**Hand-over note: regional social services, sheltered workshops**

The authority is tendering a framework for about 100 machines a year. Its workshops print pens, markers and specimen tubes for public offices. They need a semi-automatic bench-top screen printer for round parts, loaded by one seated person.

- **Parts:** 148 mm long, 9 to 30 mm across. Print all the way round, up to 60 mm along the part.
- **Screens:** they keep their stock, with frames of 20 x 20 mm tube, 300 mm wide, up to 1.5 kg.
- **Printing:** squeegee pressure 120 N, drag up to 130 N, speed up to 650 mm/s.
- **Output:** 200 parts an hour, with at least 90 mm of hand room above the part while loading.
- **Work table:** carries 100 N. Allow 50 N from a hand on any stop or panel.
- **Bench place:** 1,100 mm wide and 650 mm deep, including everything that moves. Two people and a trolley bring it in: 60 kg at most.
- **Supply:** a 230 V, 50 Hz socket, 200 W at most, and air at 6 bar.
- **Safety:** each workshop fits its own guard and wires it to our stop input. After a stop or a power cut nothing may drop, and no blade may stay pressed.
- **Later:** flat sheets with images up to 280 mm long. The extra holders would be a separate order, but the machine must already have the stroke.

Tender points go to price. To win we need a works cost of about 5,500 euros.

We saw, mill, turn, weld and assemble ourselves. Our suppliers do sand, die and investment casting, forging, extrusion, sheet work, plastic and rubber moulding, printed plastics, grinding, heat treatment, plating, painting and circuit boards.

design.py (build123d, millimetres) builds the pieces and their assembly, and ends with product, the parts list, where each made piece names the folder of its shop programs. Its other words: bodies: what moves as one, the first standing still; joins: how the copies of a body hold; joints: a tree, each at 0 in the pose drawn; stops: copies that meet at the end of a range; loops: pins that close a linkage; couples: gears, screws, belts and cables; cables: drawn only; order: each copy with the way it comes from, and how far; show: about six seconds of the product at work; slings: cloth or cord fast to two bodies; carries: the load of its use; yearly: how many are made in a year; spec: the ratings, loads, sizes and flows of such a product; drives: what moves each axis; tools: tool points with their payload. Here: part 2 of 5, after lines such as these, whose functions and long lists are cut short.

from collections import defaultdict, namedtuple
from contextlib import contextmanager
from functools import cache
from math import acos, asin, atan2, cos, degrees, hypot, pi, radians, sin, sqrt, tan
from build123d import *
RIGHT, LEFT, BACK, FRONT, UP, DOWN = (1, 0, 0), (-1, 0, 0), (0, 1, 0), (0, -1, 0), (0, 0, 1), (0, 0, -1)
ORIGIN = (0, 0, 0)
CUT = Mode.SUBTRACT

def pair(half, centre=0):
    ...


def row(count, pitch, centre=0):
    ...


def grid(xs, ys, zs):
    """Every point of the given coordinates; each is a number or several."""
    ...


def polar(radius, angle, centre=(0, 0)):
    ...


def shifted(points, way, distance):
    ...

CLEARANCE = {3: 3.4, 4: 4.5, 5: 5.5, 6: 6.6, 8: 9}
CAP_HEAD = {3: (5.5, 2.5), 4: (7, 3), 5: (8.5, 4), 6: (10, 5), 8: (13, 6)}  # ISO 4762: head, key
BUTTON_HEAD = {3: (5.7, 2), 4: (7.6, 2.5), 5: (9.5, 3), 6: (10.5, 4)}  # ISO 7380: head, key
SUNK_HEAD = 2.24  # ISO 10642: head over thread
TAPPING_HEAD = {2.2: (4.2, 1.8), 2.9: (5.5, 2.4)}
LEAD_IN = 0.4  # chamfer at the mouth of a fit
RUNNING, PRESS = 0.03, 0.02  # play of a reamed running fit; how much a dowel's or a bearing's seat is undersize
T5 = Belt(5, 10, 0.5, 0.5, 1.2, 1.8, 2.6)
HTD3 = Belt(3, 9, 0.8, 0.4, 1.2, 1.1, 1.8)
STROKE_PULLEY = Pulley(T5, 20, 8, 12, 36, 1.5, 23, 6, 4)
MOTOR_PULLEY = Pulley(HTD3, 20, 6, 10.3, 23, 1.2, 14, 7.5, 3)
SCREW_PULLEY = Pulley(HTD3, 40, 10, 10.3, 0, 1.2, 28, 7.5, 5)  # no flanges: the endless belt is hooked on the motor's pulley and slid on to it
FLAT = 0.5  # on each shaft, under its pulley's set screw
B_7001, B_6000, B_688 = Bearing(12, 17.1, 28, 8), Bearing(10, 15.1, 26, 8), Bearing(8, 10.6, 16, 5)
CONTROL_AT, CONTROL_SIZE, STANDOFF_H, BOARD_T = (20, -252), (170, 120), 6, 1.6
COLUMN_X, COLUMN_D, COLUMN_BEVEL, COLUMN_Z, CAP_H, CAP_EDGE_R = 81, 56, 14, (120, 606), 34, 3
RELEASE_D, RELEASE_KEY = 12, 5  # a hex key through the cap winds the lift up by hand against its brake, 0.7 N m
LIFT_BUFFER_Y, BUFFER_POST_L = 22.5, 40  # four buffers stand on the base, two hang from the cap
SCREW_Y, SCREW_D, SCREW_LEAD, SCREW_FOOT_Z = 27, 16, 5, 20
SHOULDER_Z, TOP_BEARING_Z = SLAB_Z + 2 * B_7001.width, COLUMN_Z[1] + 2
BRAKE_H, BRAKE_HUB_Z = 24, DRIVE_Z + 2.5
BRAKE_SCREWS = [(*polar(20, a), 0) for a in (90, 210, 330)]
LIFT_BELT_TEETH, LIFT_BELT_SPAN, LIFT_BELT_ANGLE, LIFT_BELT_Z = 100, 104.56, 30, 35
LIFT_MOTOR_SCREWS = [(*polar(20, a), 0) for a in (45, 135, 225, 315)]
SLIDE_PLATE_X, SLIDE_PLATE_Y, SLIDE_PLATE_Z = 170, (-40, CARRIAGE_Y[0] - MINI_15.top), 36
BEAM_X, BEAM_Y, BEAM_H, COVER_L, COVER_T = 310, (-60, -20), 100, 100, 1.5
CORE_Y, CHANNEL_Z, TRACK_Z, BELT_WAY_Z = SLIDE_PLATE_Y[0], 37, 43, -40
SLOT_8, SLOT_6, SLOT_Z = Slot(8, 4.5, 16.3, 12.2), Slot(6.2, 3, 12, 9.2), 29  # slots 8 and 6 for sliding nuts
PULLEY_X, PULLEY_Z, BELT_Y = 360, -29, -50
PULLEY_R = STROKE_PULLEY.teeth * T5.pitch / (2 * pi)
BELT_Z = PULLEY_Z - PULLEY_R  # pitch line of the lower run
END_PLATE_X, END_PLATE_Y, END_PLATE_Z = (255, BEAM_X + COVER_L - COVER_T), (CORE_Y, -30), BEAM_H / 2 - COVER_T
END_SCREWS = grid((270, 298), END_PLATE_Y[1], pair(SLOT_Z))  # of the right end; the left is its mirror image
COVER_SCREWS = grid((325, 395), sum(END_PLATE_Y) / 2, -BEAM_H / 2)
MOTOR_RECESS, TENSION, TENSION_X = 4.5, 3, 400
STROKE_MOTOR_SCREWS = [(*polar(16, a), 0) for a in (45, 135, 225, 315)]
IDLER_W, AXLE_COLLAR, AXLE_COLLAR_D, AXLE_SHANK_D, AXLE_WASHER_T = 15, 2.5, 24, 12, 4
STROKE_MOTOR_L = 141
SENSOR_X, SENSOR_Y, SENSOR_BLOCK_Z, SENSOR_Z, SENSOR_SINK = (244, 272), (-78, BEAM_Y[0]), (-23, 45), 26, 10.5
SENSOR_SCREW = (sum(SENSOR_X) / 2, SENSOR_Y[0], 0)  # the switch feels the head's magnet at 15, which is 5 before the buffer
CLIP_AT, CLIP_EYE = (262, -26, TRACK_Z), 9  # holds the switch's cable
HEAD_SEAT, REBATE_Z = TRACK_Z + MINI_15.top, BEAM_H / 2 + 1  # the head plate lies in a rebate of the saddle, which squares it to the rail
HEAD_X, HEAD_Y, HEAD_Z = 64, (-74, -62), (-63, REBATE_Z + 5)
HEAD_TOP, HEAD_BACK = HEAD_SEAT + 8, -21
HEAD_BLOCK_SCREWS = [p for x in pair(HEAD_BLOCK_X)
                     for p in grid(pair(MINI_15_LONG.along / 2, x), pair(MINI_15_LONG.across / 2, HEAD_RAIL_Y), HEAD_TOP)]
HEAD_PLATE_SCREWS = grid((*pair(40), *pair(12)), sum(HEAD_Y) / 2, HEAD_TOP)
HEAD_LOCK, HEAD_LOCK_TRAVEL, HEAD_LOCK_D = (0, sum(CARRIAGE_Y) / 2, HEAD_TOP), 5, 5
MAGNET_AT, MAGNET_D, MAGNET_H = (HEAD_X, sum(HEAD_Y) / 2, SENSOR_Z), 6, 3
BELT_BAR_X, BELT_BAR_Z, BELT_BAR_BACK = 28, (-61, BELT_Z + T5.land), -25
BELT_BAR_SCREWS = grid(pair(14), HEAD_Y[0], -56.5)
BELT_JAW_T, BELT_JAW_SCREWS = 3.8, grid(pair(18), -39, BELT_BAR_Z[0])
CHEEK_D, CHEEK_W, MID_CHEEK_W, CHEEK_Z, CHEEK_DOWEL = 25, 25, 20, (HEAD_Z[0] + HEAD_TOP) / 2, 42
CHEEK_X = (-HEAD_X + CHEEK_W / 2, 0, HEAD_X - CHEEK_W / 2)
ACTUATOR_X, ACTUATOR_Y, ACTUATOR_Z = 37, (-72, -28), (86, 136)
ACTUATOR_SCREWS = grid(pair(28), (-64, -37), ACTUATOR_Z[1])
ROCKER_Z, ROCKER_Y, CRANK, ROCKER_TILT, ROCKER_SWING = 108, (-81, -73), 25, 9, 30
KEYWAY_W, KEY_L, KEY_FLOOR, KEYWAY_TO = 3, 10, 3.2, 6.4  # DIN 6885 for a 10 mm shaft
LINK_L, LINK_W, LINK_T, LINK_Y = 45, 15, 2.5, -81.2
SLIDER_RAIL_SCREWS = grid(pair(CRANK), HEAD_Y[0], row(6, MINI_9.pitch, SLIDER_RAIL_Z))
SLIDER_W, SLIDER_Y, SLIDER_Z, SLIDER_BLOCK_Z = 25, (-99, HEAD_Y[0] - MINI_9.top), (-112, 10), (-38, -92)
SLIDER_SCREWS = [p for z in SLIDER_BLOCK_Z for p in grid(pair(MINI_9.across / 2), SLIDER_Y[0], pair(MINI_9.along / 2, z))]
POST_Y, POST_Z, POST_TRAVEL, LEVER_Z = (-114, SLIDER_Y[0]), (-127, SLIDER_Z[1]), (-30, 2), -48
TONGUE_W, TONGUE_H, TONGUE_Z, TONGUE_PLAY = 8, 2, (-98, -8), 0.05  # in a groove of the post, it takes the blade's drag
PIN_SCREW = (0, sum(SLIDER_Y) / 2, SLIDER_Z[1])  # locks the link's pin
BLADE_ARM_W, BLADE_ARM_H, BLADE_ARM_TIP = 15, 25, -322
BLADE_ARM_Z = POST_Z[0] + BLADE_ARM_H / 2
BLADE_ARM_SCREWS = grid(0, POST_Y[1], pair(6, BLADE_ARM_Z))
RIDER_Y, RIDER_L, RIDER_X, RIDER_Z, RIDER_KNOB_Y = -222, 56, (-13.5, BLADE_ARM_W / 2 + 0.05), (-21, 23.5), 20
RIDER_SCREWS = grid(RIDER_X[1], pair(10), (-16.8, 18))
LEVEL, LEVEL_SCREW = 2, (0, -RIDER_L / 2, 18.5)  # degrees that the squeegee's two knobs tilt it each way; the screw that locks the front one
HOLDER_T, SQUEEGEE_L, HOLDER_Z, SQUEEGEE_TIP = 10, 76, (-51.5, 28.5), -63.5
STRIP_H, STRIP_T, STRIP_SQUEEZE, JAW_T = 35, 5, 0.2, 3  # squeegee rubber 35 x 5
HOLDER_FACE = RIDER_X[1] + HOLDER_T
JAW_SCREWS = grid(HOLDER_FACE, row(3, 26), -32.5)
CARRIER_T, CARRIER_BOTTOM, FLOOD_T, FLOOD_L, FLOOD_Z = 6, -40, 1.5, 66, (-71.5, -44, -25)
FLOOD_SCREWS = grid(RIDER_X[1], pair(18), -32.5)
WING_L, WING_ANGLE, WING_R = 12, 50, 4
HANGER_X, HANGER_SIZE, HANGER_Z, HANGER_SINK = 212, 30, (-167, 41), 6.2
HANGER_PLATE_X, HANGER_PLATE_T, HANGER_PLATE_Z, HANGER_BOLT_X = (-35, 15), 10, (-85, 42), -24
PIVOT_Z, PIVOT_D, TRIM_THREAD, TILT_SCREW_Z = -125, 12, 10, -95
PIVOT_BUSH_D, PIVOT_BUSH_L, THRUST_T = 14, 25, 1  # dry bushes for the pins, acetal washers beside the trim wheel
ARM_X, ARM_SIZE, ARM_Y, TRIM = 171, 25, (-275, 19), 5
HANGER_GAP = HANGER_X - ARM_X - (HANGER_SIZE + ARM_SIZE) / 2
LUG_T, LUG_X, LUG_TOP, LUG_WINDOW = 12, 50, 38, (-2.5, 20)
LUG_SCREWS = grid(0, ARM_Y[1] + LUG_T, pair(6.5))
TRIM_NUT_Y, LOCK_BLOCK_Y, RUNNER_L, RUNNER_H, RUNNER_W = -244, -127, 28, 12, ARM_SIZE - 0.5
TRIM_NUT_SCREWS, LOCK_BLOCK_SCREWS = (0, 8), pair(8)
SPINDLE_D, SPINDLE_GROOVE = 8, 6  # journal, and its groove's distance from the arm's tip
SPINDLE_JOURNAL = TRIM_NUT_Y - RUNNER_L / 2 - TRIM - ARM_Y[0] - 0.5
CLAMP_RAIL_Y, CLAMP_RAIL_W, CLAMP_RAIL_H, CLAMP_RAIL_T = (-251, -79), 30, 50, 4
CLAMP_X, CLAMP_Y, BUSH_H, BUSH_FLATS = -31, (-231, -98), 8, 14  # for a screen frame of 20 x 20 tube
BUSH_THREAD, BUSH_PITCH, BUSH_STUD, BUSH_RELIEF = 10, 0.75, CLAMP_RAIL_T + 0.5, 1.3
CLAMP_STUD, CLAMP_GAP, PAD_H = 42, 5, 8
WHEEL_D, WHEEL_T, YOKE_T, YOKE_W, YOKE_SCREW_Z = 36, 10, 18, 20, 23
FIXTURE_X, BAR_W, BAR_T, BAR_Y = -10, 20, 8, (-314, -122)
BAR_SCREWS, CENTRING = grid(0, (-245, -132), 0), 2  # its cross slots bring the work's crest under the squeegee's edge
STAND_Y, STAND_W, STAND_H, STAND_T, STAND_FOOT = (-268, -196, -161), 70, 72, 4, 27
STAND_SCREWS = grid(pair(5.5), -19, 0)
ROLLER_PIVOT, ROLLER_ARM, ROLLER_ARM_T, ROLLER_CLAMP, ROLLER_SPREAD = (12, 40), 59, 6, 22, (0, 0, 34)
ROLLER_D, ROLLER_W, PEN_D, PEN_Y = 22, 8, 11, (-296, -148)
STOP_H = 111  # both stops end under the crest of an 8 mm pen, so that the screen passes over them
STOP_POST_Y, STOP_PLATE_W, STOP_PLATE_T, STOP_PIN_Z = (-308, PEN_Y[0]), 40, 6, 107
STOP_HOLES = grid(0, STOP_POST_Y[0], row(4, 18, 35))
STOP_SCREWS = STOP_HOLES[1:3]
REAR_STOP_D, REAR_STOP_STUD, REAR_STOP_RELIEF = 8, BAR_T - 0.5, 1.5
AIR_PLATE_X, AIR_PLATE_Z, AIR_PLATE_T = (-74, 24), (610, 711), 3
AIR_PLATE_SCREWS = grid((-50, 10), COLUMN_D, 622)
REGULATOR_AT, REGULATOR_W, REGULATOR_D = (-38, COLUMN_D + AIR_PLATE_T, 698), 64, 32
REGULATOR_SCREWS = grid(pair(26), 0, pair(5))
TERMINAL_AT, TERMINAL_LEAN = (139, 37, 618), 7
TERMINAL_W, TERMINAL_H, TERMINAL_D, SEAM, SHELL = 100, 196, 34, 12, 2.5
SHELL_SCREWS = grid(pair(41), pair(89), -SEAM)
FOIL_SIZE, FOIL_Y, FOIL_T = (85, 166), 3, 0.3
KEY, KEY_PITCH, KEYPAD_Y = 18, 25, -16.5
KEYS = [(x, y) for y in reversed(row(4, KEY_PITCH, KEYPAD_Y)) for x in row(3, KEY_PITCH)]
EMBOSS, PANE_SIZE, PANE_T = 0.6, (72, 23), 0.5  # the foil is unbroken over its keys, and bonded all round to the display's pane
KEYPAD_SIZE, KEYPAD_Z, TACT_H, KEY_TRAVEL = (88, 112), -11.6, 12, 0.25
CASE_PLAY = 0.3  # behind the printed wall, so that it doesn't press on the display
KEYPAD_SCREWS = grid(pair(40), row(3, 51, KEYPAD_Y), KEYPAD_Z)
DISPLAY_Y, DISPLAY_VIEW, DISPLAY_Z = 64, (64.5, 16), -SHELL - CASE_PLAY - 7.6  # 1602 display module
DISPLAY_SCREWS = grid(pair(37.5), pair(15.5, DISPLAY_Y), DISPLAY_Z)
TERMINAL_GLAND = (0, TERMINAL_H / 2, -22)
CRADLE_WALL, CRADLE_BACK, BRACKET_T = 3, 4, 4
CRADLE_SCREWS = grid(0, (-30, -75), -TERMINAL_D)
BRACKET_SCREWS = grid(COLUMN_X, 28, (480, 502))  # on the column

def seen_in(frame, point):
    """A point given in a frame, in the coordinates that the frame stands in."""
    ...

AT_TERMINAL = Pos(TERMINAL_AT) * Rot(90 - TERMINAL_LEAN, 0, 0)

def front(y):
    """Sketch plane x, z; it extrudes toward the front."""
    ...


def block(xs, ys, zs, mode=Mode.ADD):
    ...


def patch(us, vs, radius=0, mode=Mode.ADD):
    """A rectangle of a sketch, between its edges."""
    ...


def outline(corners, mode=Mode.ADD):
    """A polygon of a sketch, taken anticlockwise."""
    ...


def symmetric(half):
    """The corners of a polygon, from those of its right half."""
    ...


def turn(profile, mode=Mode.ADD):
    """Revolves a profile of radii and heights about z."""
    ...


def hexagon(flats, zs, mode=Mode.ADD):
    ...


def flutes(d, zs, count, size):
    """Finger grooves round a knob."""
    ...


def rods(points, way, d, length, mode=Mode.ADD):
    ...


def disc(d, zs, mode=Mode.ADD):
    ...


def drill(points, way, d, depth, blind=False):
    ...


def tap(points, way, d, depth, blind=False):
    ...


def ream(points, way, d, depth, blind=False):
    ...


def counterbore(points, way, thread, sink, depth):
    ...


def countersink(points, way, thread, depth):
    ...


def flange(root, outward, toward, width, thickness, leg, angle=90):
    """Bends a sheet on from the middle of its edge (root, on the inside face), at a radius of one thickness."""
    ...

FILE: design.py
def end_plate(side):
    """The plate under an end cover, with a tongue that lies in the beam's rear channel."""
    (root, end), shoulder, thickness = END_PLATE_X, BEAM_X + 0.5, END_PLATE_Y[1] - END_PLATE_Y[0]
    upper = [(root, SLIDE_PLATE_Z), (shoulder, SLIDE_PLATE_Z), (shoulder, END_PLATE_Z), (end, END_PLATE_Z)]
    with BuildSketch(front(END_PLATE_Y[1])) as blank:
        outline([(side * x, z) for x, z in upper + [(x, -z) for x, z in reversed(upper)]])
        fillet(blank.vertices().filter_by(lambda v: abs(v.X) == end), 3)
        fillet(blank.vertices().filter_by(lambda v: abs(v.X) == shoulder and abs(v.Y) == SLIDE_PLATE_Z), 1)
    extrude(blank.sketch, amount=thickness)
    drill([(side * x, y, z) for x, y, z in END_SCREWS], FRONT, CLEARANCE[5], thickness)
    tap([(side * x, y, -END_PLATE_Z) for x, y, _ in COVER_SCREWS], UP, 3, 7.5, blind=True)


def make_motor_plate():
    with BuildPart() as plate:
        end_plate(-1)
        with BuildSketch(front(CORE_Y)):  # room for the pulley's hub, open below for its key
            with Locations((-PULLEY_X, PULLEY_Z - 21)):
                SlotCenterToCenter(42, 42, rotation=90)
        extrude(amount=-MOTOR_RECESS, mode=CUT)
        ream([(-PULLEY_X, END_PLATE_Y[1], PULLEY_Z)], FRONT, 25, END_PLATE_Y[1] - CORE_Y)  # the gear motor's spigot
        drill([(x - PULLEY_X, CORE_Y, PULLEY_Z + z) for x, z, _ in STROKE_MOTOR_SCREWS], BACK, CLEARANCE[4], END_PLATE_Y[1] - CORE_Y)
    return plate.part


def make_idler_plate():
    """The axle slides in the slot, drawn outward by the tension screw."""
    with BuildPart() as plate:
        end_plate(1)
        with BuildSketch(front(END_PLATE_Y[1])):
            with Locations((PULLEY_X, PULLEY_Z)):
                SlotCenterToCenter(2 * TENSION, AXLE_SHANK_D + 0.3)
            patch((TENSION_X, TENSION_X + 20), pair(6, PULLEY_Z), 1, Mode.ADD)
        extrude(amount=END_PLATE_Y[1] - CORE_Y, mode=CUT)
        drill([(TENSION_X, sum(END_PLATE_Y) / 2, PULLEY_Z)], LEFT, CLEARANCE[4], TENSION_X - PULLEY_X - TENSION)
    return plate.part


def make_idler():
    """Smooth flanged wheel on two 688 bearings; the belt's teeth run on it."""
    tread, rim = round(PULLEY_R - T5.land - T5.depth, 1), STROKE_PULLEY.flange / 2
    seat, face = (B_688.outside - 0.012) / 2, IDLER_W / 2  # N7
    half = [(7, face - B_688.width), (seat, face - B_688.width), (seat, face - LEAD_IN), (seat + LEAD_IN, face), (rim, face),
            (rim, STROKE_PULLEY.face / 2), (tread, STROKE_PULLEY.face / 2)]
    with BuildPart() as idler:
        turn(half + [(r, -z) for r, z in reversed(half)])
    return idler.part


def make_idler_axle():
    """Its collar bridges the idler plate's slot at z = 0; the tension screw crosses the thick shank, clear of the M8 thread."""
    r, seat, plate, c = B_688.bore / 2, AXLE_COLLAR + IDLER_W, END_PLATE_Y[1] - CORE_Y, LEAD_IN
    thick, collar, face, tip = AXLE_SHANK_D / 2, AXLE_COLLAR_D / 2, AXLE_COLLAR - 0.5, -plate - AXLE_WASHER_T - 9
    with BuildPart() as axle:
        turn([(0, tip), (r - 0.8, tip), (r, tip + 0.8), (r, 1 - plate), (thick - c, 1 - plate), (thick, 1 + c - plate), (thick, 0), (collar, 0),
              (collar, face), (5.5, face), (5.5, AXLE_COLLAR), (r, AXLE_COLLAR), (r, seat),
              (3.8, seat), (3.8, seat + 0.9), (r, seat + 0.9), (r, seat + 1.8 - c), (r - c, seat + 1.8), (0, seat + 1.8)])  # DIN 471 groove
        tap([(thick, 0, -plate / 2)], LEFT, 4, AXLE_SHANK_D)
    return axle.part


def make_cover(side):
    t, end, h = COVER_T, BEAM_X + COVER_L, BEAM_H / 2
    face = BEAM_Y[0] - 1
    inner, middle = face + t, (BEAM_X + end - 2 * t - 1) / 2
    with BuildPart() as cover:
        block((side * BEAM_X, side * (end - 2 * t)), (face, inner), pair(h - 2 * t))
        for way, back in ((UP, BEAM_Y[1]), (DOWN, END_PLATE_Y[1] - 0.5)):
            flange((side * middle, inner, way[2] * (h - 2 * t)), way, BACK, COVER_L - 2 * t - 1, t, back - inner - t)
        flange((side * (end - 2 * t), inner, 0), (side, 0, 0), BACK, BEAM_H - 4 * t - 2, t, BEAM_Y[1] - inner - t)
        drill([(side * x, y, z) for x, y, z in COVER_SCREWS], UP, CLEARANCE[3], t)
    return cover.part


def make_sensor_block():
    depth = SENSOR_Y[1] - SENSOR_Y[0]
    with BuildPart() as holder:
        block(SENSOR_X, SENSOR_Y, SENSOR_BLOCK_Z)
        for end, side in zip(SENSOR_X, (1, -1)):  # tenons in the beam's middle slot
            block((end, end + side * 7), (SENSOR_Y[1], SENSOR_Y[1] + 1.5), pair(3))
        counterbore([SENSOR_SCREW], BACK, 5, SENSOR_SINK, depth)
        tap([(SENSOR_X[0], sum(SENSOR_Y) / 2, SENSOR_Z)], RIGHT, 8, SENSOR_X[1] - SENSOR_X[0])  # M8 x 1
    return holder.part


# ================================================================ head
def make_head_plate():
    thickness = HEAD_Y[1] - HEAD_Y[0]
    with BuildPart() as plate:
        block(pair(HEAD_X), HEAD_Y, HEAD_Z)
        tap(SLIDER_RAIL_SCREWS, BACK, 3, 6, blind=True)
        tap(grid(CHEEK_X[::2], HEAD_Y[0], CHEEK_Z), BACK, 6, thickness)
        counterbore([(CHEEK_X[1], HEAD_Y[1], CHEEK_Z)], FRONT, 6, 6.5, thickness)  # the middle cheek is screwed from behind
        ream(grid(CHEEK_X, HEAD_Y[0], pair(CHEEK_DOWEL, CHEEK_Z)), BACK, 4 - PRESS, thickness)
        counterbore(BELT_BAR_SCREWS, BACK, 4, 4.5, thickness)
        tap([(x, y, HEAD_Z[1]) for x, y, _ in HEAD_PLATE_SCREWS], DOWN, 5, 16, blind=True)
        drill([MAGNET_AT], LEFT, MAGNET_D + 0.1, MAGNET_H, blind=True)
    return plate.part


def make_head_saddle():
    """Lies on the two head blocks; its ear carries the head lock."""
    thickness = HEAD_TOP - HEAD_SEAT
    with BuildPart() as saddle:
        with BuildSketch(Plane.XY.offset(HEAD_SEAT)) as plan:
            outline(symmetric([(HEAD_X, HEAD_Y[0]), (HEAD_X, HEAD_BACK), (12, HEAD_BACK), (12, HEAD_LOCK[1] + 9.5)]))
            fillet(plan.vertices().filter_by(lambda v: abs(v.X) == 12), 5)
        extrude(amount=thickness)
        block(pair(HEAD_X), (HEAD_Y[0], HEAD_Y[1] + 6), (REBATE_Z, HEAD_SEAT))
        block(pair(HEAD_X), HEAD_Y, (REBATE_Z, HEAD_Z[1]), CUT)
        counterbore(HEAD_BLOCK_SCREWS, DOWN, 3, 3.5, thickness)
        counterbore(HEAD_PLATE_SCREWS, DOWN, 5, 5.5, HEAD_TOP - HEAD_Z[1])
        tap([(x, y, HEAD_TOP) for x, y, _ in ACTUATOR_SCREWS], DOWN, 4, 7, blind=True)
        tap([HEAD_LOCK], DOWN, 10, thickness)  # M10 x 1
    return saddle.part


def make_riser():
    height = ACTUATOR_Z[0] - HEAD_TOP
    with BuildPart() as riser:
        block(pair(ACTUATOR_X), ACTUATOR_Y, (HEAD_TOP, ACTUATOR_Z[0]))
        drill([(x, y, HEAD_TOP) for x, y, _ in ACTUATOR_SCREWS], UP, CLEARANCE[4], height)
    return riser.part


def make_belt_bar():
    """Reaches under the beam to the belt's lower run."""
    bottom, top = BELT_BAR_Z
    lip, edge, bed = -BEAM_H / 2 - 1, BELT_Y - T5.width / 2, BELT_Z - T5.back
    with BuildPart() as bar:
        with BuildSketch(Plane.YZ):
            outline([(HEAD_Y[1], bottom), (BELT_BAR_BACK, bottom), (BELT_BAR_BACK, top), (edge + T5.width + 0.5, top),
                     (edge + T5.width + 0.5, bed), (edge - 0.5, bed), (edge - 0.5, lip), (HEAD_Y[1], lip)])
        extrude(amount=BELT_BAR_X, both=True)
        drill(BELT_JAW_SCREWS, UP, CLEARANCE[3], top - bottom)
        tap([(x, HEAD_Y[1], z) for x, _, z in BELT_BAR_SCREWS], BACK, 4, 10, blind=True)
    return bar.part


def make_belt_jaw():
    """Its grooves hold five teeth of each end of the T5 belt."""
    z, edge = BELT_BAR_Z[1], BELT_Y - T5.width / 2 - 0.5
    with BuildPart() as jaw:
        block(pair(BELT_BAR_X), (edge, BELT_BAR_BACK), (z, z + BELT_JAW_T))
        with BuildSketch(Plane.XY.offset(z)):
            with Locations(*[(x, BELT_Y - 1) for x in row(11, T5.pitch)]):
                SlotOverall(T5.width + 5, 3, rotation=90)
        extrude(amount=T5.depth + 0.1, mode=CUT)
        tap([(x, y, z) for x, y, _ in BELT_JAW_SCREWS], UP, 3, BELT_JAW_T)
    return jaw.part


def make_cheek(width, middle=False):
    face = HEAD_Y[0] - CHEEK_D
    with BuildPart() as cheek:
        block(pair(width / 2), (face, HEAD_Y[0]), (HEAD_Z[0], HEAD_TOP))
        if middle:
            tap([(0, HEAD_Y[0], CHEEK_Z)], FRONT, 6, 12, blind=True)
        else:
            counterbore([(0, face, CHEEK_Z)], BACK, 6, 8, CHEEK_D)
        ream(grid(0, HEAD_Y[0], pair(CHEEK_DOWEL, CHEEK_Z)), FRONT, 4 + RUNNING, CHEEK_D)
    return cheek.part


def make_rocker():
    thickness = ROCKER_Y[1] - ROCKER_Y[0]
    with BuildPart() as rocker:
        with BuildSketch(front(ROCKER_Y[1])):
            RectangleRounded(2 * CRANK + 20, 22, 3)
        extrude(amount=thickness)
        ream([(0, ROCKER_Y[1], 0)], FRONT, 10, thickness)
        block((0, KEYWAY_TO), ROCKER_Y, pair(KEYWAY_W / 2), CUT)
        tap(grid(pair(CRANK), ROCKER_Y[1], 0), FRONT, 5, thickness)
    return rocker.part


def make_link():
    """Hangs from its upper eye."""
    with BuildPart() as link:
        with BuildSketch(front(LINK_Y)):
            patch(pair(LINK_W / 2), (-LINK_L - LINK_W / 2, LINK_W / 2), 3)
        extrude(amount=LINK_T)
        ream(grid(0, LINK_Y, (0, -LINK_L)), FRONT, 6 + RUNNING, LINK_T)
    return link.part


def make_slider():
    thickness, crest = SLIDER_Y[1] - SLIDER_Y[0], SLIDER_Y[0] - TONGUE_H
    with BuildPart() as slider:
        block(pair(SLIDER_W / 2), SLIDER_Y, SLIDER_Z)
        block(pair((TONGUE_W - TONGUE_PLAY) / 2), (crest, SLIDER_Y[0]), TONGUE_Z)
        counterbore(SLIDER_SCREWS, BACK, 3, 5.5, thickness)
        ream([(0, SLIDER_Y[0], 0)], BACK, 6 - PRESS, thickness)
        tap([(0, crest, LEVER_Z)], BACK, 6, thickness + TONGUE_H)
        tap([PIN_SCREW], DOWN, 5, SLIDER_Z[1])
    return slider.part


def make_post():
    """Sets a blade's height: its groove runs on the slider's tongue, and the clamping lever's stud in its slot ends the travel."""
    thickness = POST_Y[1] - POST_Y[0]
    with BuildPart() as post:
        block(pair(SLIDER_W / 2), POST_Y, POST_Z)
        block(pair(TONGUE_W / 2), (POST_Y[1] - TONGUE_H - 0.3, POST_Y[1]), POST_Z, CUT)
        with BuildSketch(front(POST_Y[1])):
            with Locations((0, LEVER_Z - sum(POST_TRAVEL) / 2)):
                SlotOverall(POST_TRAVEL[1] - POST_TRAVEL[0] + 6, CLEARANCE[6], rotation=90)
        extrude(amount=thickness, mode=CUT)
        counterbore(BLADE_ARM_SCREWS, FRONT, 5, 5.5, thickness)
    return post.part


def make_blade_arm():
    with BuildPart() as arm:
        block(pair(BLADE_ARM_W / 2), (BLADE_ARM_TIP, POST_Y[0]), pair(BLADE_ARM_H / 2, BLADE_ARM_Z))
        chamfer(arm.edges().group_by(Axis.Y)[0], 1)
        tap([(x, POST_Y[0], z) for x, _, z in BLADE_ARM_SCREWS], FRONT, 5, 12, blind=True)
    return arm.part


def make_rider(levels=False):
    """The squeegee's rider rocks on a crown under the arm, curved about the squeegee's edge; its two knobs level it and lock each other."""
    half, crown = BLADE_ARM_H / 2, -SQUEEGEE_TIP - BLADE_ARM_H / 2
    with BuildPart() as rider:
        block(RIDER_X, pair(RIDER_L / 2), RIDER_Z)
        chamfer(rider.edges().filter_by(Axis.Y).group_by(Axis.X)[0], 4)
        if levels:
            slope, roof = radians(2 * LEVEL), round(half + RIDER_L / 2 * tan(radians(LEVEL)) + 0.05, 2)
            apex = SQUEEGEE_TIP + crown / cos(slope)
            with BuildSketch(Plane.YZ) as channel:
                outline(symmetric([(0, apex), (RIDER_L, apex - RIDER_L * tan(slope)), (RIDER_L, roof)]))
                fillet(channel.vertices().filter_by(lambda v: abs(v.X) < 1), crown)
            extrude(amount=RIDER_X[1], both=True, mode=CUT)
            tap([LEVEL_SCREW], BACK, 4, RIDER_L / 2 - RIDER_KNOB_Y + 1, blind=True)
        else:
            block(pair(RIDER_X[1]), pair(RIDER_L / 2), (-half, half + 0.1), CUT)
        tap(grid(0, row(3, RIDER_KNOB_Y), RIDER_Z[1]), DOWN, 5, RIDER_Z[1])
        tap(RIDER_SCREWS, LEFT, 4, 8, blind=True)
    return rider.part


def make_squeegee_holder():
    with BuildPart() as holder:
        block((RIDER_X[1], HOLDER_FACE), pair(SQUEEGEE_L / 2), HOLDER_Z)
        block((HOLDER_FACE - STRIP_T + STRIP_SQUEEZE, HOLDER_FACE), pair(SQUEEGEE_L / 2), (HOLDER_Z[0], SQUEEGEE_TIP + STRIP_H), CUT)
        counterbore(shifted(RIDER_SCREWS, RIGHT, HOLDER_T), LEFT, 4, 4.5, HOLDER_T)
        tap(JAW_SCREWS, LEFT, 4, HOLDER_T)
    return holder.part


def make_squeegee_jaw():
    with BuildPart() as jaw:
        with BuildSketch(Plane.YZ.offset(HOLDER_FACE)):
            patch(pair(SQUEEGEE_L / 2), (HOLDER_Z[0], JAW_SCREWS[0][2] + 7), 1.5)
        extrude(amount=JAW_T)
        drill(JAW_SCREWS, RIGHT, CLEARANCE[4], JAW_T)
    return jaw.part


def make_flood_carrier():
    with BuildPart() as carrier:
        with BuildSketch(Plane.YZ.offset(RIDER_X[1])):
            patch(pair(RIDER_L / 2), (CARRIER_BOTTOM, RIDER_Z[1] + 1), 1.5)
        extrude(amount=CARRIER_T)
        drill(RIDER_SCREWS, RIGHT, CLEARANCE[4], CARRIER_T)
        tap(FLOOD_SCREWS, RIGHT, 4, CARRIER_T)
    return carrier.part


def make_flood_blade():
    """Its two wings keep the ink together."""
    edge, shoulder, top = FLOOD_Z
    with BuildPart() as blade:
        with BuildSketch(Plane.YZ.offset(RIDER_X[1])):
            outline(symmetric([(FLOOD_L / 2, edge), (FLOOD_L / 2, shoulder), (RIDER_L / 2, shoulder), (RIDER_L / 2, top)]))
        extrude(amount=-FLOOD_T)
        for way in (FRONT, BACK):
            flange((RIDER_X[1], way[1] * FLOOD_L / 2, (edge + shoulder) / 2), way, RIGHT, shoulder - edge, FLOOD_T, WING_L, WING_ANGLE)
        tips = [e for e in blade.edges() if abs(e.length - FLOOD_T) < 0.01 and e.center().X > RIDER_X[1] + WING_L / 2]
        fillet(tips, WING_R)
        drill(FLOOD_SCREWS, LEFT, CLEARANCE[4], FLOOD_T)
    return blade.part


# ================================================================ screen holders
def make_hanger_plate():
    """About its middle plane, so that it serves both sides."""
    face = -HANGER_PLATE_T / 2
    with BuildPart() as plate:
        block(HANGER_PLATE_X, pair(face), HANGER_PLATE_Z)
        drill(grid((HANGER_BOLT_X, 0), face, pair(SLOT_Z)), BACK, CLEARANCE[6], HANGER_PLATE_T)
        ream([(HANGER_BOLT_X, face, 0)], BACK, 6 - PRESS, HANGER_PLATE_T)
    return plate.part


def make_hanger(side):
    half = HANGER_SIZE / 2
    with BuildPart() as hanger:
        block(pair(half), pair(half), HANGER_Z)
        counterbore(grid(0, -half, pair(SLOT_Z)), BACK, 6, HANGER_SINK, HANGER_SIZE)
        drill([(0, half, TILT_SCREW_Z)], FRONT, CLEARANCE[6], half)
        tap([(0, -half, TILT_SCREW_Z)], BACK, 6, half)
        ream([(-side * half, 0, PIVOT_Z)], (side, 0, 0), PIVOT_BUSH_D, HANGER_SIZE)
        if side > 0:
            tap(grid(half, 0, pair(YOKE_SCREW_Z, PIVOT_Z)), LEFT, 4, 8.5, blind=True)
    return hanger.part


def make_screen_arm():
    half = ARM_SIZE / 2
    with BuildPart() as arm:
        block(pair(half), ARM_Y, pair(half))
        with BuildSketch(Plane.YZ):
            with Locations((TRIM_NUT_Y, 0), (LOCK_BLOCK_Y, 0)):
                SlotOverall(RUNNER_L + 2 * TRIM, RUNNER_H + 0.1)
        extrude(amount=half, both=True, mode=CUT)
        ream([(half, 0, 0)], LEFT, PIVOT_D, ARM_SIZE)
        tap([(0, 0, -half)], UP, 5, half)  # the pivot pin's set screw
        ream([(0, ARM_Y[0], 0)], BACK, SPINDLE_D, TRIM_NUT_Y - ARM_Y[0])
        ream([(SPINDLE_D / 2, ARM_Y[0] + SPINDLE_GROOVE, half)], DOWN, 3 - PRESS, ARM_SIZE)  # the spindle's retaining dowel
        tap([(x, ARM_Y[1], z) for x, _, z in LUG_SCREWS], FRONT, 5, 9.5, blind=True)
    return arm.part


def make_lug():
    """About its middle plane. The upper finger rests on the tilt screw, the lower one ends the fold."""
    half = ARM_SIZE / 2
    with BuildPart() as lug:
        with BuildSketch(front(LUG_T / 2)):
            patch((-half, LUG_X), (-half, LUG_TOP))
            patch((half, 2 * LUG_X), LUG_WINDOW, 3, CUT)
        extrude(amount=LUG_T)
        drill([(x, LUG_T / 2, z) for x, _, z in LUG_SCREWS], FRONT, CLEARANCE[5], LUG_T)
    return lug.part


def make_pivot_pin(side):
    """Pressed into the arm from z = 0, under a set screw. The right one is threaded for the trim wheels, the left floats up to an M8 nut."""
    seat, run, c = (PIVOT_D + 0.03) / 2, (PIVOT_D - 0.04) / 2, LEAD_IN
    collar, through = ARM_SIZE + HANGER_GAP - TRIM, ARM_SIZE + HANGER_GAP + HANGER_SIZE
    if side > 0:
        end = through + YOKE_T + WHEEL_T + TRIM + 1
        tail = [(run, through - TRIM - 3), (TRIM_THREAD / 2, through - TRIM - 3), (TRIM_THREAD / 2, end - 1), (TRIM_THREAD / 2 - 1, end), (0, end)]
    else:
        end = through + TRIM + 13
        tail = [(run, through + TRIM), (4, through + TRIM), (4, end - 0.8), (3.2, end), (0, end)]
    with BuildPart() as pin:
        turn([(0, 0), (seat - c, 0), (seat, 2 * c), (seat, ARM_SIZE), (7.5, ARM_SIZE), (7.5, collar), (run, collar), *tail])
    return pin.part


def make_trim_wheel():
    """Knurled, tapped M10."""
    r, bore = WHEEL_D / 2, TRIM_THREAD / 2
    with BuildPart() as wheel:
        turn([(bore, 0), (r - 1, 0), (r, 1), (r, WHEEL_T - 1), (r - 1, WHEEL_T), (bore, WHEEL_T)])
    return wheel.part


def make_yoke():
    """Stands on the hanger at z = 0 and shuts the trim wheel in."""
    with BuildPart() as yoke:
        block(pair(YOKE_W / 2), pair(YOKE_SCREW_Z + 5), (0, YOKE_T))
        block(pair(YOKE_W / 2), pair(WHEEL_D / 2 + 0.5), (0, WHEEL_T + 2 * THRUST_T + 0.1), CUT)
        drill([ORIGIN], UP, TRIM_THREAD + 0.5, YOKE_T)
        drill(grid(0, pair(YOKE_SCREW_Z), 0), UP, CLEARANCE[4], YOKE_T)
    return yoke.part


def runner(screws):
    """A block that runs in a window of the arm, screwed to the clamp rail at x = 0."""
    with BuildSketch(Plane.YZ) as section:
        SlotOverall(RUNNER_L, RUNNER_H)
    extrude(section.sketch, amount=RUNNER_W)
    tap(grid(0, screws, 0), RIGHT, 3, 5, blind=True)


def make_trim_nut():
    with BuildPart() as nut:
        runner(TRIM_NUT_SCREWS)
        tap([(ARM_SIZE / 2, -RUNNER_L / 2, 0)], BACK, 6, RUNNER_L)
    return nut.part


def make_lock_block():
    with BuildPart() as lock:
        runner(LOCK_BLOCK_SCREWS)
        tap([(RUNNER_W, 0, 0)], LEFT, 6, 15, blind=True)
    return lock.part


def make_spindle():
    """Moves the clamp rail by its M6 thread; z = 0 is the arm's tip."""
    r, groove, journal = (SPINDLE_D - 0.04) / 2, pair(1.55, -SPINDLE_GROOVE), SPINDLE_JOURNAL
    end = journal + RUNNER_L + 2
    with BuildPart() as spindle:
        turn([(0, -end), (2.4, -end), (3, 0.6 - end), (3, -journal - 2), (2.3, -journal - 2), (2.3, -journal), (r - LEAD_IN, -journal),
              (r, LEAD_IN - journal), (r, groove[0]), (2.45, groove[0]), (2.45, groove[1]), (r, groove[1]), (r, 17 - LEAD_IN), (r - LEAD_IN, 17), (0, 17)])
    return spindle.part


def clamp_rail_screws(side):
    ys = [TRIM_NUT_Y + y for y in TRIM_NUT_SCREWS] + [LOCK_BLOCK_Y + y for y in LOCK_BLOCK_SCREWS]
    return grid(-side * (ARM_SIZE / 2 + CLAMP_RAIL_T), ys, 0)


def make_clamp_rail(side):
    """Channel 50 x 30 x 4; the screen frame lies on its lower flange."""
    web, h = ARM_SIZE / 2, CLAMP_RAIL_H / 2
    with BuildPart() as rail:
        block((-side * web, -side * (web + CLAMP_RAIL_W)), CLAMP_RAIL_Y, pair(h))
        block((-side * (web + CLAMP_RAIL_T), -side * (web + CLAMP_RAIL_W)), CLAMP_RAIL_Y, pair(h - CLAMP_RAIL_T), CUT)
        tap(grid(side * CLAMP_X, CLAMP_Y, h), DOWN, BUSH_THREAD, CLAMP_RAIL_T)
        countersink(clamp_rail_screws(side), (side, 0, 0), 3, CLAMP_RAIL_T)
    return rail.part


def make_clamp_bush():
    """M6 inside. Outside a fine thread, with a relief under the hexagon: its 3.6 turns in the thin flange bear five times the clamp's force."""
    r = BUSH_THREAD / 2
    with BuildPart() as bush:
        hexagon(BUSH_FLATS, (0, BUSH_H))
        turn([(0, 0), (r - 0.6, 0), (r - 0.6, -BUSH_RELIEF), (r, -BUSH_RELIEF), (r, 0.5 - BUSH_STUD), (r - 0.5, -BUSH_STUD), (0, -BUSH_STUD)])
        tap([(0, 0, BUSH_H)], DOWN, 6, BUSH_H + BUSH_STUD)
    return bush.part


# ================================================================ roller fixture
REAR_STOP = (0, PEN_Y[1] + REAR_STOP_D / 2, 0)
STOP_POST_SCREW = (0, sum(STOP_POST_Y) / 2, -BAR_T)


def make_fixture_bar():
    with BuildPart() as bar:
        block(pair(BAR_W / 2), BAR_Y, (-BAR_T, 0))
        with BuildSketch():
            with Locations(*BAR_SCREWS):
                SlotOverall(6 + 2 * CENTRING, CLEARANCE[6])
        extrude(amount=-BAR_T, mode=CUT)
        countersink([STOP_POST_SCREW], UP, 6, BAR_T)
        tap([p for y in STAND_Y for p in shifted(STAND_SCREWS, BACK, y)], DOWN, 4, BAR_T)
        tap([REAR_STOP], DOWN, 6, BAR_T)
    return bar.part


def make_stand():
    """Its back is y = 0; the arc slots let the roller arms spread."""
    t, (px, pz) = STAND_T, ROLLER_PIVOT
    with BuildPart() as stand:
        with BuildSketch(front(0)) as blank:
            patch(pair(STAND_W / 2), (2 * t, STAND_H))
            fillet(blank.vertices().group_by(Axis.Y)[-1], 6)
            for side in (-1, 1):
                with BuildLine(mode=Mode.PRIVATE) as path:
                    CenterArc((side * px, pz), ROLLER_CLAMP, 90 + side * 8, -side * 50)
                SlotArc(path.line.edge(), CLEARANCE[4], mode=CUT)
        extrude(amount=t)
        flange((0, -t, 2 * t), DOWN, FRONT, STAND_W, t, STAND_FOOT - 2 * t)
        drill(grid(pair(px), 0, pz), FRONT, CLEARANCE[4], t)
        drill(STAND_SCREWS, UP, CLEARANCE[4], t)
    return stand.part


def make_roller_arm():
    with BuildPart() as arm:
        with BuildSketch(front(0)):
            with Locations((0, ROLLER_ARM / 2)):
                SlotCenterToCenter(ROLLER_ARM, 15, rotation=90)
        extrude(amount=-ROLLER_ARM_T)
        tap(grid(0, 0, (0, ROLLER_CLAMP)), BACK, 4, ROLLER_ARM_T)
        tap([(0, 0, ROLLER_ARM)], BACK, 5, ROLLER_ARM_T)
    return arm.part


def make_stop_post():
    with BuildPart() as post:
        block(pair(BAR_W / 2), STOP_POST_Y, (0, STAND_H))
        tap(STOP_SCREWS, BACK, 5, STOP_POST_Y[1] - STOP_POST_Y[0])
        tap(shifted([STOP_POST_SCREW], UP, BAR_T), UP, 6, 13.5, blind=True)
    return post.part


def make_stop_plate():
    half = STOP_PLATE_W / 2
    with BuildPart() as plate:
        with BuildSketch(front(STOP_POST_Y[0])) as blank:
            outline(symmetric([(half, 0), (half, STOP_H - 10), (half - 10, STOP_H)]))
            fillet(blank.vertices(), 2)
        extrude(amount=STOP_PLATE_T)
        drill(STOP_HOLES, FRONT, CLEARANCE[5], STOP_PLATE_T)
        tap([(0, STOP_POST_Y[0], STOP_PIN_Z)], FRONT, 5, STOP_PLATE_T)
    return plate.part


def make_rear_stop():
    """A rod with an M6 stud."""
    r, end, relief = REAR_STOP_D / 2, -REAR_STOP_STUD, -REAR_STOP_RELIEF
    with BuildPart() as stop:
        turn([(0, end), (2.4, end), (3, end + 0.6), (3, relief), (2.3, relief), (2.3, 0), (r, 0), (r, STOP_H - 0.5), (r - 0.5, STOP_H), (0, STOP_H)])
    return stop.part

# ================================================================ air plate and terminal
def make_air_plate():
    x, back, z = REGULATOR_AT
    with BuildPart() as plate:
        with BuildSketch(front(back)):
            patch(AIR_PLATE_X, AIR_PLATE_Z, 2)
        extrude(amount=AIR_PLATE_T)
        drill([REGULATOR_AT], FRONT, 16, AIR_PLATE_T)
        drill([(x + u, back, z + v) for u, _, v in REGULATOR_SCREWS], FRONT, CLEARANCE[3], AIR_PLATE_T)
        drill(AIR_PLATE_SCREWS, BACK, CLEARANCE[5], AIR_PLATE_T)
    return plate.part


def shell(outside, seam):
    """Half of the terminal's case, from its outside face to the seam."""
    inward = 1 if seam > outside else -1
    with BuildPart(mode=Mode.PRIVATE) as half:
        with BuildSketch(Plane.XY.offset(outside)):
            RectangleRounded(TERMINAL_W, TERMINAL_H, 4)
        extrude(amount=seam - outside)
        fillet(half.edges().group_by(Axis.Z)[0 if inward > 0 else -1], 2)
        with BuildSketch(Plane.XY.offset(seam)):
            RectangleRounded(TERMINAL_W - 2 * SHELL, TERMINAL_H - 2 * SHELL, 1.5)
        extrude(amount=outside + inward * SHELL - seam, mode=CUT)
    add(half.part)


def make_terminal_front():
    with BuildPart() as case:
        shell(0, -SEAM)
        for places, d, pilot in ((SHELL_SCREWS, 8, 2.2), (KEYPAD_SCREWS, 6.5, 2.2), (DISPLAY_SCREWS, 5, 1.7)):
            rods(places, UP, d, -places[0][2] - SHELL)
            drill(places, UP, pilot, -places[0][2] - SHELL + 0.5)
        drill([(x, y, 0) for x, y in KEYS], DOWN, 6, SHELL)  # for the switches' stems
        for size, depth in (([v + 2 * CASE_PLAY for v in PANE_SIZE], PANE_T), (DISPLAY_VIEW, SHELL)):
            with BuildSketch():
                with Locations((0, DISPLAY_Y)):
                    RectangleRounded(*size, 1)
            extrude(amount=-depth, mode=CUT)
    return case.part


def make_terminal_back():
    with BuildPart() as case:
        shell(-TERMINAL_D, -SEAM)
        with BuildSketch(Plane.XY.offset(-SEAM)):  # tongues that centre the front
            for side in (-1, 1):
                for y in pair(41, KEYPAD_Y / 2):
                    patch((side * (TERMINAL_W / 2 - SHELL - 0.3), side * (TERMINAL_W / 2 - SHELL - 1.8)), pair(10, y))
        extrude(amount=2)
        with BuildSketch(Plane.XY.offset(-SEAM)):
            for side in (-1, 1):
                for y in pair(41, KEYPAD_Y / 2):
                    patch((side * (TERMINAL_W / 2 - SHELL), side * (TERMINAL_W / 2 - SHELL - 1.8)), pair(10, y))
        extrude(amount=-4)
        rods(SHELL_SCREWS, DOWN, 10, TERMINAL_D - SEAM - SHELL)
        drill(SHELL_SCREWS, DOWN, 3.3, TERMINAL_D)
        drill(shifted(SHELL_SCREWS, DOWN, 3), DOWN, 6.5, TERMINAL_D)
        drill([TERMINAL_GLAND], FRONT, 12.4, SHELL)  # M12 cable gland
    return case.part


def pillows(z, size, mode=Mode.ADD):
    """The foil's embossed keys, on one of its faces."""
    with BuildSketch(Plane.XY.offset(z)) as keys:
        with Locations(*KEYS):
            RectangleRounded(size, size, 3)
    extrude(keys.sketch, amount=EMBOSS, taper=45, mode=mode)


def make_foil(embossed=True):
    with BuildPart() as foil:
        with BuildSketch():
            with Locations((0, FOIL_Y)):
                RectangleRounded(*FOIL_SIZE, 2)
            with Locations((0, DISPLAY_Y)):
                RectangleRounded(*DISPLAY_VIEW, 1, mode=CUT)
        extrude(amount=FOIL_T)
        if embossed:
            pillows(FOIL_T, KEY)
            pillows(0, KEY - FOIL_T, CUT)
    return foil.part


def make_pane():
    with BuildPart() as pane:
        with BuildSketch():
            with Locations((0, DISPLAY_Y)):
                RectangleRounded(*PANE_SIZE, 1)
        extrude(amount=-PANE_T)
    return pane.part


def make_keypad_board():
    with BuildPart() as board:
        with BuildSketch():
            with Locations((0, KEYPAD_Y)):
                Rectangle(*KEYPAD_SIZE)
        extrude(amount=BOARD_T)
        drill([(x, y, 0) for x, y, _ in KEYPAD_SCREWS], UP, 3.2, BOARD_T)
    return board.part


def make_cradle():
    inner, bottom = TERMINAL_W / 2 + 0.4, -TERMINAL_H / 2
    with BuildPart() as cradle:
        block(pair(inner + CRADLE_WALL), (bottom - CRADLE_WALL, 0), (-TERMINAL_D - CRADLE_BACK, CRADLE_WALL))
        fillet(cradle.edges().filter_by(Axis.Y).group_by(Axis.Z)[-1], 2)
        fillet(cradle.edges().filter_by(Axis.Y).group_by(Axis.Z)[0], BRACKET_T)  # lies in the bracket's bend
        block(pair(inner), (bottom, 0), (-TERMINAL_D, 0.5), CUT)
        block(pair(inner - 5), (bottom - CRADLE_WALL, 0), (0, CRADLE_WALL), CUT)
        countersink(CRADLE_SCREWS, DOWN, 4, CRADLE_BACK)
    return cradle.part


def make_terminal_bracket():
    t, face, x = BRACKET_T, -TERMINAL_D - CRADLE_BACK, COLUMN_X - TERMINAL_AT[0]
    ys = (-150, -15)
    with BuildPart() as bracket:
        with BuildSketch(Plane.XY.offset(face)) as blank:
            patch((x + 2 * t, 35), ys)
            fillet(blank.vertices().group_by(Axis.X)[-1], 4)
        extrude(amount=-t)
        flange((x + 2 * t, sum(ys) / 2, face), LEFT, UP, ys[1] - ys[0], t, -face - t + 2)
        tap(shifted(CRADLE_SCREWS, DOWN, CRADLE_BACK), DOWN, 4, t)
        drill([seen_in(AT_TERMINAL.inverse(), p) for p in BRACKET_SCREWS], RIGHT, CLEARANCE[4], t)
    return bracket.part


# ================================================================ bought: fasteners
def shank(d, length):
    return [(d / 2, 0.1 * d - length), (0.4 * d, -length), (0, -length)]


@cache
def make_cap_screw(d, length):
    head, key = CAP_HEAD[d]
    with BuildPart() as screw:
        turn([(0, d), (0.45 * head, d), (head / 2, 0.9 * d), (head / 2, 0), (d / 2, 0), *shank(d, length)])
        hexagon(key, (0.45 * d, d), CUT)
    return screw.part


@cache
def make_button_screw(d, length):
    (head, key), height = BUTTON_HEAD[d], 0.55 * d
    with BuildPart() as screw:
        with BuildSketch(Plane.XZ):
            with BuildLine():
                RadiusArc((0.62 * key, height), (head / 2, 0.1 * d), 0.6 * head)
                Polyline((head / 2, 0.1 * d), (head / 2, 0), (d / 2, 0), *shank(d, length), (0, height), (0.62 * key, height))
            make_face()
        revolve(axis=Axis.Z)
        hexagon(key, (0.15 * d, height), CUT)
    return screw.part


@cache
def make_sunk_screw(d, length):
    with BuildPart() as screw:
        turn([(0, 0), (SUNK_HEAD * d / 2, 0), (d / 2, (1 - SUNK_HEAD) * d / 2), *shank(d, length)])
        hexagon(BUTTON_HEAD[d][1], (-0.44 * d, 0), CUT)
    return screw.part


@cache
def make_set_screw(d, length):
    with BuildPart() as screw:
        turn([(0, 0), (d / 2, 0), *shank(d, length)])
        hexagon(d / 2, (-min(0.6 * d, 0.4 * length), 0), CUT)
    return screw.part


@cache
def make_tapping_screw(d, length):
    head, height = TAPPING_HEAD[d]
    with BuildPart() as screw:
        turn([(0, height), (0.33 * head, height), (head / 2, 0.55 * height), (head / 2, 0), (d / 2, 0), (d / 2, 0.8 * d - length),
              (0.1 * d, -length), (0, -length)])
        for xs, ys in ((pair(0.45 * d), pair(0.3)), (pair(0.3), pair(0.45 * d))):
            block(xs, ys, (0.4 * height, height), CUT)
    return screw.part


@cache
def make_shoulder_screw():
    with BuildPart() as screw:
        turn([(0, 7.3), (5, 7.3), (5, 2.8), (2.99, 2.8), (2.99, 0), (2.5, 0), *shank(5, 7.5)])
        hexagon(3, (4.8, 7.3), CUT)
    return screw.part


@cache
def make_nut(d, flats, height, insert=0):
    with BuildPart() as nut:
        hexagon(flats, (0, height))
        if insert:
            turn([(0, height), (0.47 * flats, height), (0.4 * flats, height + insert), (0, height + insert)])
        disc(d, (0, height + insert), CUT)
    return nut.part


@cache
def make_ring(bore, outside, height):
    """A washer, a sleeve or a standoff."""
    with BuildPart() as ring:
        disc(outside, (0, height))
        disc(bore, (0, height), CUT)
    return ring.part


@cache
def make_dowel(d, length):
    with BuildPart() as dowel:
        disc(d, (0, length))
        chamfer(dowel.edges().filter_by(GeomType.CIRCLE), 0.1 * d)
    return dowel.part


@cache
def make_circlip(groove, width, thickness):
    with BuildPart() as clip:
        disc(groove + 2 * width, (0, thickness))
        block(pair(3.5), (-groove / 2 - 2.8, 0), (0, thickness))
        disc(groove, (0, thickness), CUT)
        block(pair(1), (-groove, 0), (0, thickness), CUT)
    return clip.part


def make_shaft_key():
    with BuildPart() as key:
        with BuildSketch(Plane.YZ.offset(KEY_FLOOR)):
            with Locations((0, BRAKE_HUB_Z + KEY_L / 2)):
                SlotOverall(KEY_L, KEYWAY_W, rotation=90)
        extrude(amount=KEYWAY_W)
    return key.part


SlotNut = namedtuple("SlotNut", "slot length width thickness neck holes")
SLOT_NUTS = {6: SlotNut(SLOT_8, 46, 13.5, 5.2, 1.2, pair(HANGER_BOLT_X / 2)), 5: SlotNut(SLOT_6, 17, 10.6, 4.1, 0.9, 0)}


@cache
def make_slot_nut(d):
    """Bears on the slot's lips at z = 0."""
    slot, length, width, thickness, neck, holes = SLOT_NUTS[d]
    with BuildPart() as nut:
        block(pair(length / 2), pair(width / 2), (-thickness, 0))
        block(pair(length / 2), pair(slot.neck / 2 - 0.1), (0, neck))
        tap(grid(holes, 0, neck), DOWN, d, thickness + neck)
    return nut.part


@cache
def make_buffer(d, height, thread, stud):
    """A rubber buffer or foot on z = 0, its stud pointing down."""
    with BuildPart() as rubber:
        disc(d, (0, height))
        fillet(rubber.edges().group_by(Axis.Z)[-1], d / 10)
        disc(thread, (-stud, 0))
    return rubber.part


@cache
def make_buffer_post():
    with BuildPart() as post:
        hexagon(7, (0, BUFFER_POST_L))
        disc(4, (-8, 0))
        tap([(0, 0, BUFFER_POST_L)], DOWN, 4, 10)
    return post.part


def make_magnet():
    with BuildPart() as magnet:
        disc(MAGNET_D, (0, MAGNET_H))
        chamfer(magnet.edges().filter_by(GeomType.CIRCLE), 0.15)
    return magnet.part


def make_hole_plug():
    r = RELEASE_D / 2
    with BuildPart() as plug:
        turn([(0, 1), (r + 1.25, 1), (r + 1.75, 0), (r + 0.2, 0), (r + 0.2, -5), (r - 0.5, -6), (r - 1.2, -6), (r - 1.2, 0), (0, 0)])
    return plug.part


def make_cable_clip():
    with BuildPart() as clip:
        block(pair(6), pair(6), (0, 2))
        block(pair(3), pair(3), (2, CLIP_EYE))
        rods([(-3, 0, CLIP_EYE)], RIGHT, 6, 6)
        drill([(-3, 0, CLIP_EYE)], RIGHT, 3.3, 6)
    return clip.part


# ================================================================ bought: knobs
@cache
def make_knob(d, thread, stud, neck, tip=None):
    """A fluted plastic knob on a threaded stud; tip: the flat of a 90 degree cone point."""
    r = d / 2
    end = [(thread / 2, (thread - tip) / 2 - stud), (tip / 2, -stud), (0, -stud)] if tip else shank(thread, stud)
    with BuildPart() as knob:
        turn([(0, neck + 10), (r - 2.5, neck + 10), (r, neck + 8), (r, neck + 1.5), (r - 3, neck), (thread + 1, neck), (thread, 0),
              (thread / 2, 0), *end])
        flutes(d, (neck, neck + 10), 12, d / 8)
    return knob.part


@cache
def make_thrust_pad():
    with BuildPart() as pad:
        turn([(0, -PAD_H), (7.5, -PAD_H), (7.5, -2), (5.5, 0), (0, 0)])
        disc(6, (-5, 0), CUT)
    return pad.part


@cache
def make_trim_knob():
    with BuildPart() as knob:
        turn([(0, 0), (13, 0), (14, 1), (14, 24), (13, 25), (11, 25), (11, 23), (0, 23)])
        flutes(28, (9, 25), 18, 2.4)
        disc(SPINDLE_D, (0, 18), CUT)
        tap([(14, 0, 5)], LEFT, 4, 14)
    return knob.part


@cache
def make_knob_cap():
    with BuildPart() as cap:
        disc(22, (23, 25.5))
        fillet(cap.edges().group_by(Axis.Z)[-1], 0.4)
    return cap.part


@cache
def make_clamping_lever():
    with BuildPart() as lever:
        turn([(0, 24), (5.5, 24), (7, 22), (7, 4), (5, 4), (5, 0), (3, 0), *shank(6, 25)])
        with BuildSketch(Plane.XZ) as handle:
            outline([(3, 11), (45, 25), (45, 30), (3, 21)])
            fillet(handle.vertices().group_by(Axis.X)[-1], 2)
        extrude(amount=4, both=True)
        hexagon(3, (21, 24), CUT)
    return lever.part


def make_plunger_body():
    with BuildPart() as body:
        hexagon(13, (0, 6))
        disc(10, (-17, 0))
        disc(HEAD_LOCK_D, (-17, 6), CUT)
    return body.part


def make_plunger_pin():
    with BuildPart() as pin:
        turn([(0, -22), (2, -22), (2.48, -21.5), (2.48, 6), (7, 6), (7, 16), (10.5, 20), (10.5, 24), (8, 26), (0, 26)])
    return pin.part


# ================================================================ bought: bearings, guides and drives
@cache
def make_inner_ring(bearing):
    return make_ring(bearing.bore, bearing.ring, bearing.width)


@cache
def make_outer_ring(bearing):
    """With its balls and seals, which lie a little back from the faces."""
    r0, r1, r2, w = bearing.ring / 2 + 0.05, 0.42 * bearing.outside, bearing.outside / 2, bearing.width
    with BuildPart() as ring:
        turn([(r0, 0.3), (r1, 0.3), (r1, 0), (r2 - 0.3, 0), (r2, 0.3), (r2, w - 0.3), (r2 - 0.3, w), (r1, w), (r1, w - 0.3), (r0, w - 0.3)])
    return ring.part


def rail_section(guide, play=0):
    w, waist, h = guide.width / 2 + play, guide.waist / 2 + play, guide.height
    with BuildSketch(Plane.YZ) as section:
        outline(symmetric([(w, 0), (w, 0.42 * h), (waist, 0.42 * h + w - waist), (waist, 0.8 * h - w + waist - play), (w, 0.8 * h - play), (w, h + play)]))
    return section.sketch


@cache
def make_rail(guide, length):
    holes = grid(row(int((length - 12) // guide.pitch) + 1, guide.pitch), 0, guide.height)
    with BuildPart() as rail:
        extrude(rail_section(guide), amount=length / 2, both=True)
        drill(holes, DOWN, guide.screw + 0.5, guide.height)
        drill(holes, DOWN, guide.head, guide.sink)
    return rail.part


def block_holes(guide):
    return grid(pair(guide.along / 2), pair(guide.across / 2), guide.top)


@cache
def make_guide_block(guide):
    with BuildPart() as runner_block:
        block(pair(guide.length / 2), pair(guide.block / 2 - 0.3), (guide.gap, guide.top - 0.4))  # end caps and wipers
        block(pair(guide.steel / 2), pair(guide.block / 2), (guide.gap, guide.top))
        extrude(rail_section(guide, 0.05), amount=guide.length, both=True, mode=CUT)
        tap(block_holes(guide), DOWN, guide.screw, guide.deep)
    return runner_block.part


JOURNAL_END, CLIP_Z = SHOULDER_Z - 36, TOP_BEARING_Z + B_6000.width


def make_ball_screw():
    r = SCREW_D / 2
    with BuildPart() as screw:
        turn([(0, SCREW_FOOT_Z), (4.5, SCREW_FOOT_Z), (5, SCREW_FOOT_Z + 0.5), (5, JOURNAL_END), (5.4, JOURNAL_END), (6, JOURNAL_END + 0.6),
              (6, SHOULDER_Z), (r, SHOULDER_Z), (r, TOP_BEARING_Z - 0.5), (r - 0.5, TOP_BEARING_Z), (5, TOP_BEARING_Z), (5, CLIP_Z), (4.8, CLIP_Z),
              (4.8, CLIP_Z + 1.1), (5, CLIP_Z + 1.1), (5, CLIP_Z + 2.5), (4.5, CLIP_Z + 3), (0, CLIP_Z + 3)])
        block(pair(5), (-5, FLAT - 5), (SCREW_FOOT_Z, LIFT_BELT_Z), CUT)
        with BuildSketch(Plane.YZ.offset(KEY_FLOOR)):  # DIN 6885 keyway, P9
            with Locations((0, BRAKE_HUB_Z + KEY_L / 2)):
                SlotOverall(KEY_L, KEYWAY_W - PRESS, rotation=90)
        extrude(amount=KEYWAY_W, mode=CUT)
        hexagon(RELEASE_KEY, (CLIP_Z - 3, CLIP_Z + 3), CUT)
    return screw.part


def make_ball_nut():
    """The flange's upper face is z = 0."""
    with BuildPart() as nut:
        with BuildSketch():
            Circle(24)
            Rectangle(48, 40, mode=Mode.INTERSECT)
            with Locations(*[polar(19, a) for a in (0, 45, 135, 180, 225, 315)]):
                Circle(2.75, mode=CUT)
        extrude(amount=-10)
        disc(27.98, (0, 40))
        disc(SCREW_D + 0.2, (-10, 40), CUT)
    return nut.part


def pitch_radius(pulley):
    return pulley.teeth * pulley.belt.pitch / (2 * pi)


def belt_wrap(first, second, span):
    """Radii, the runs' slope, and where along the belt the first wheel, the lower run and the second wheel end."""
    r1, r2 = pitch_radius(first), pitch_radius(second)
    slope = asin((r2 - r1) / span)
    leave = r1 * (pi - 2 * slope)
    meet = leave + span * cos(slope)
    return r1, r2, slope, (leave, meet, meet + r2 * (pi + 2 * slope))


def belt_point(first, second, span, s, out):
    """The point s along the pitch line, from the top of the first wheel, and so far outside it."""
    r1, r2, slope, (leave, meet, top) = belt_wrap(first, second, span)
    if s < meet:
        centre, r, angle, run = 0, r1, pi / 2 + slope + min(s, leave) / r1, max(0, s - leave)
    else:
        centre, r, angle, run = span, r2, -pi / 2 - slope + (min(s, top) - meet) / r2, max(0, s - top)
    return (centre + (r + out) * cos(angle) - run * sin(angle), (r + out) * sin(angle) + run * cos(angle))


def make_belt(first, second, span, teeth):
    belt = first.belt
    r1, r2, _, (leave, meet, top) = belt_wrap(first, second, span)
    tooth = [(-belt.root / 2, 0), (-belt.tip / 2, belt.depth), (belt.tip / 2, belt.depth), (belt.root / 2, 0)]
    back = [belt_point(first, second, span, s, belt.back) for s in (0, leave / 2, leave, meet, (meet + top) / 2, top)]
    with BuildPart() as loop:
        with BuildSketch():
            with BuildLine():
                ThreePointArc(*back[:3])
                Line(back[2], back[3])
                ThreePointArc(*back[3:])
                Line(back[5], back[0])
            make_face()
            outline([belt_point(first, second, span, i * belt.pitch + u, -belt.land - v) for i in range(teeth) for u, v in tooth], CUT)
        extrude(amount=belt.width / 2, both=True)
    return loop.part


def pulley_screw(pulley):
    """Where the set screw's hole meets the bore."""
    return (pulley.bore / 2, 0, -pulley.face / 2 - pulley.rim - pulley.hub_length / 2)


def make_pulley(pulley, phase):
    """About the middle of its teeth, hub down; a groove lies at the angle phase."""
    belt, half = pulley.belt, pulley.face / 2
    r = pitch_radius(pulley) - belt.land - 0.03
    groove = symmetric([(belt.tip / 2 + 0.05, r - belt.depth - 0.1), (belt.root / 2 + 0.15, r + 0.1)])
    with BuildPart() as wheel:
        with BuildSketch():
            Circle(r)
            with PolarLocations(0, pulley.teeth, start_angle=phase - 90):
                outline(groove, CUT)
        extrude(amount=half, both=True)
        if pulley.flange:
            for side in (-1, 1):
                disc(pulley.flange, (side * half, side * (half + pulley.rim)))
        disc(pulley.hub, (-half - pulley.rim - pulley.hub_length, -half))
        disc(pulley.bore, pair(pulley.face + pulley.hub_length), CUT)
        tap([(0, 0, pulley_screw(pulley)[2])], RIGHT, pulley.screw, pulley.hub)
    return wheel.part


def lift_phase(pulley):
    """The angle from a lift pulley's set screw, which points to the front, to a groove that holds a tooth."""
    _, r2, slope, (_, meet, _) = belt_wrap(MOTOR_PULLEY, SCREW_PULLEY, LIFT_BELT_SPAN)
    tooth = pi / 2 + slope if pulley is MOTOR_PULLEY else -pi / 2 - slope + (-meet % HTD3.pitch) / r2
    return degrees(tooth) + LIFT_BELT_ANGLE + 180 + 90


def make_lift_motor():
    """Its flange is z = 0; the encoder sits on top."""
    with BuildPart() as motor:
        turn([(0, -2), (12.5, -2), (12.5, 0), (31.5, 0), (31.5, 44), (29.5, 46), (18, 46), (18, 57), (17, 58), (0, 58)])
        disc(6.06, (-2, 40), CUT)
        tap(LIFT_MOTOR_SCREWS, UP, 4, 8)
    return motor.part


def make_stroke_motor():
    """Its flange is z = 0; gearhead, motor and encoder lie above."""
    with BuildPart() as motor:
        turn([(0, -2.5), (12.49, -2.5), (12.49, 0), (21, 0), (21, 41.5), (20, 41.5), (20, 43), (21, 43), (21, STROKE_MOTOR_L - 14),
              (18, STROKE_MOTOR_L - 14), (18, STROKE_MOTOR_L - 1), (17, STROKE_MOTOR_L), (0, STROKE_MOTOR_L)])
        disc(8.06, (-2.5, 30), CUT)
        tap(STROKE_MOTOR_SCREWS, UP, 4, 8)
    return motor.part


def make_motor_shaft(d, out, inside):
    with BuildPart() as shaft:
        turn([(0, inside), (d / 2, inside), (d / 2, 0.5 - out), (d / 2 - 0.5, -out), (0, -out)])
        block(pair(d), (-d, FLAT - d / 2), (-out, -5), CUT)
    return shaft.part


def make_brake():
    """Flange, spacer sleeves, armature and coil."""
    with BuildPart() as brake:
        disc(46, (0, BRAKE_H))
        disc(46, (2.5, 6.6), CUT)
        rods(BRAKE_SCREWS, UP, 5, BRAKE_H)
        disc(16.5, (0, BRAKE_H), CUT)
        drill(BRAKE_SCREWS, UP, 3.2, BRAKE_H)
    return brake.part
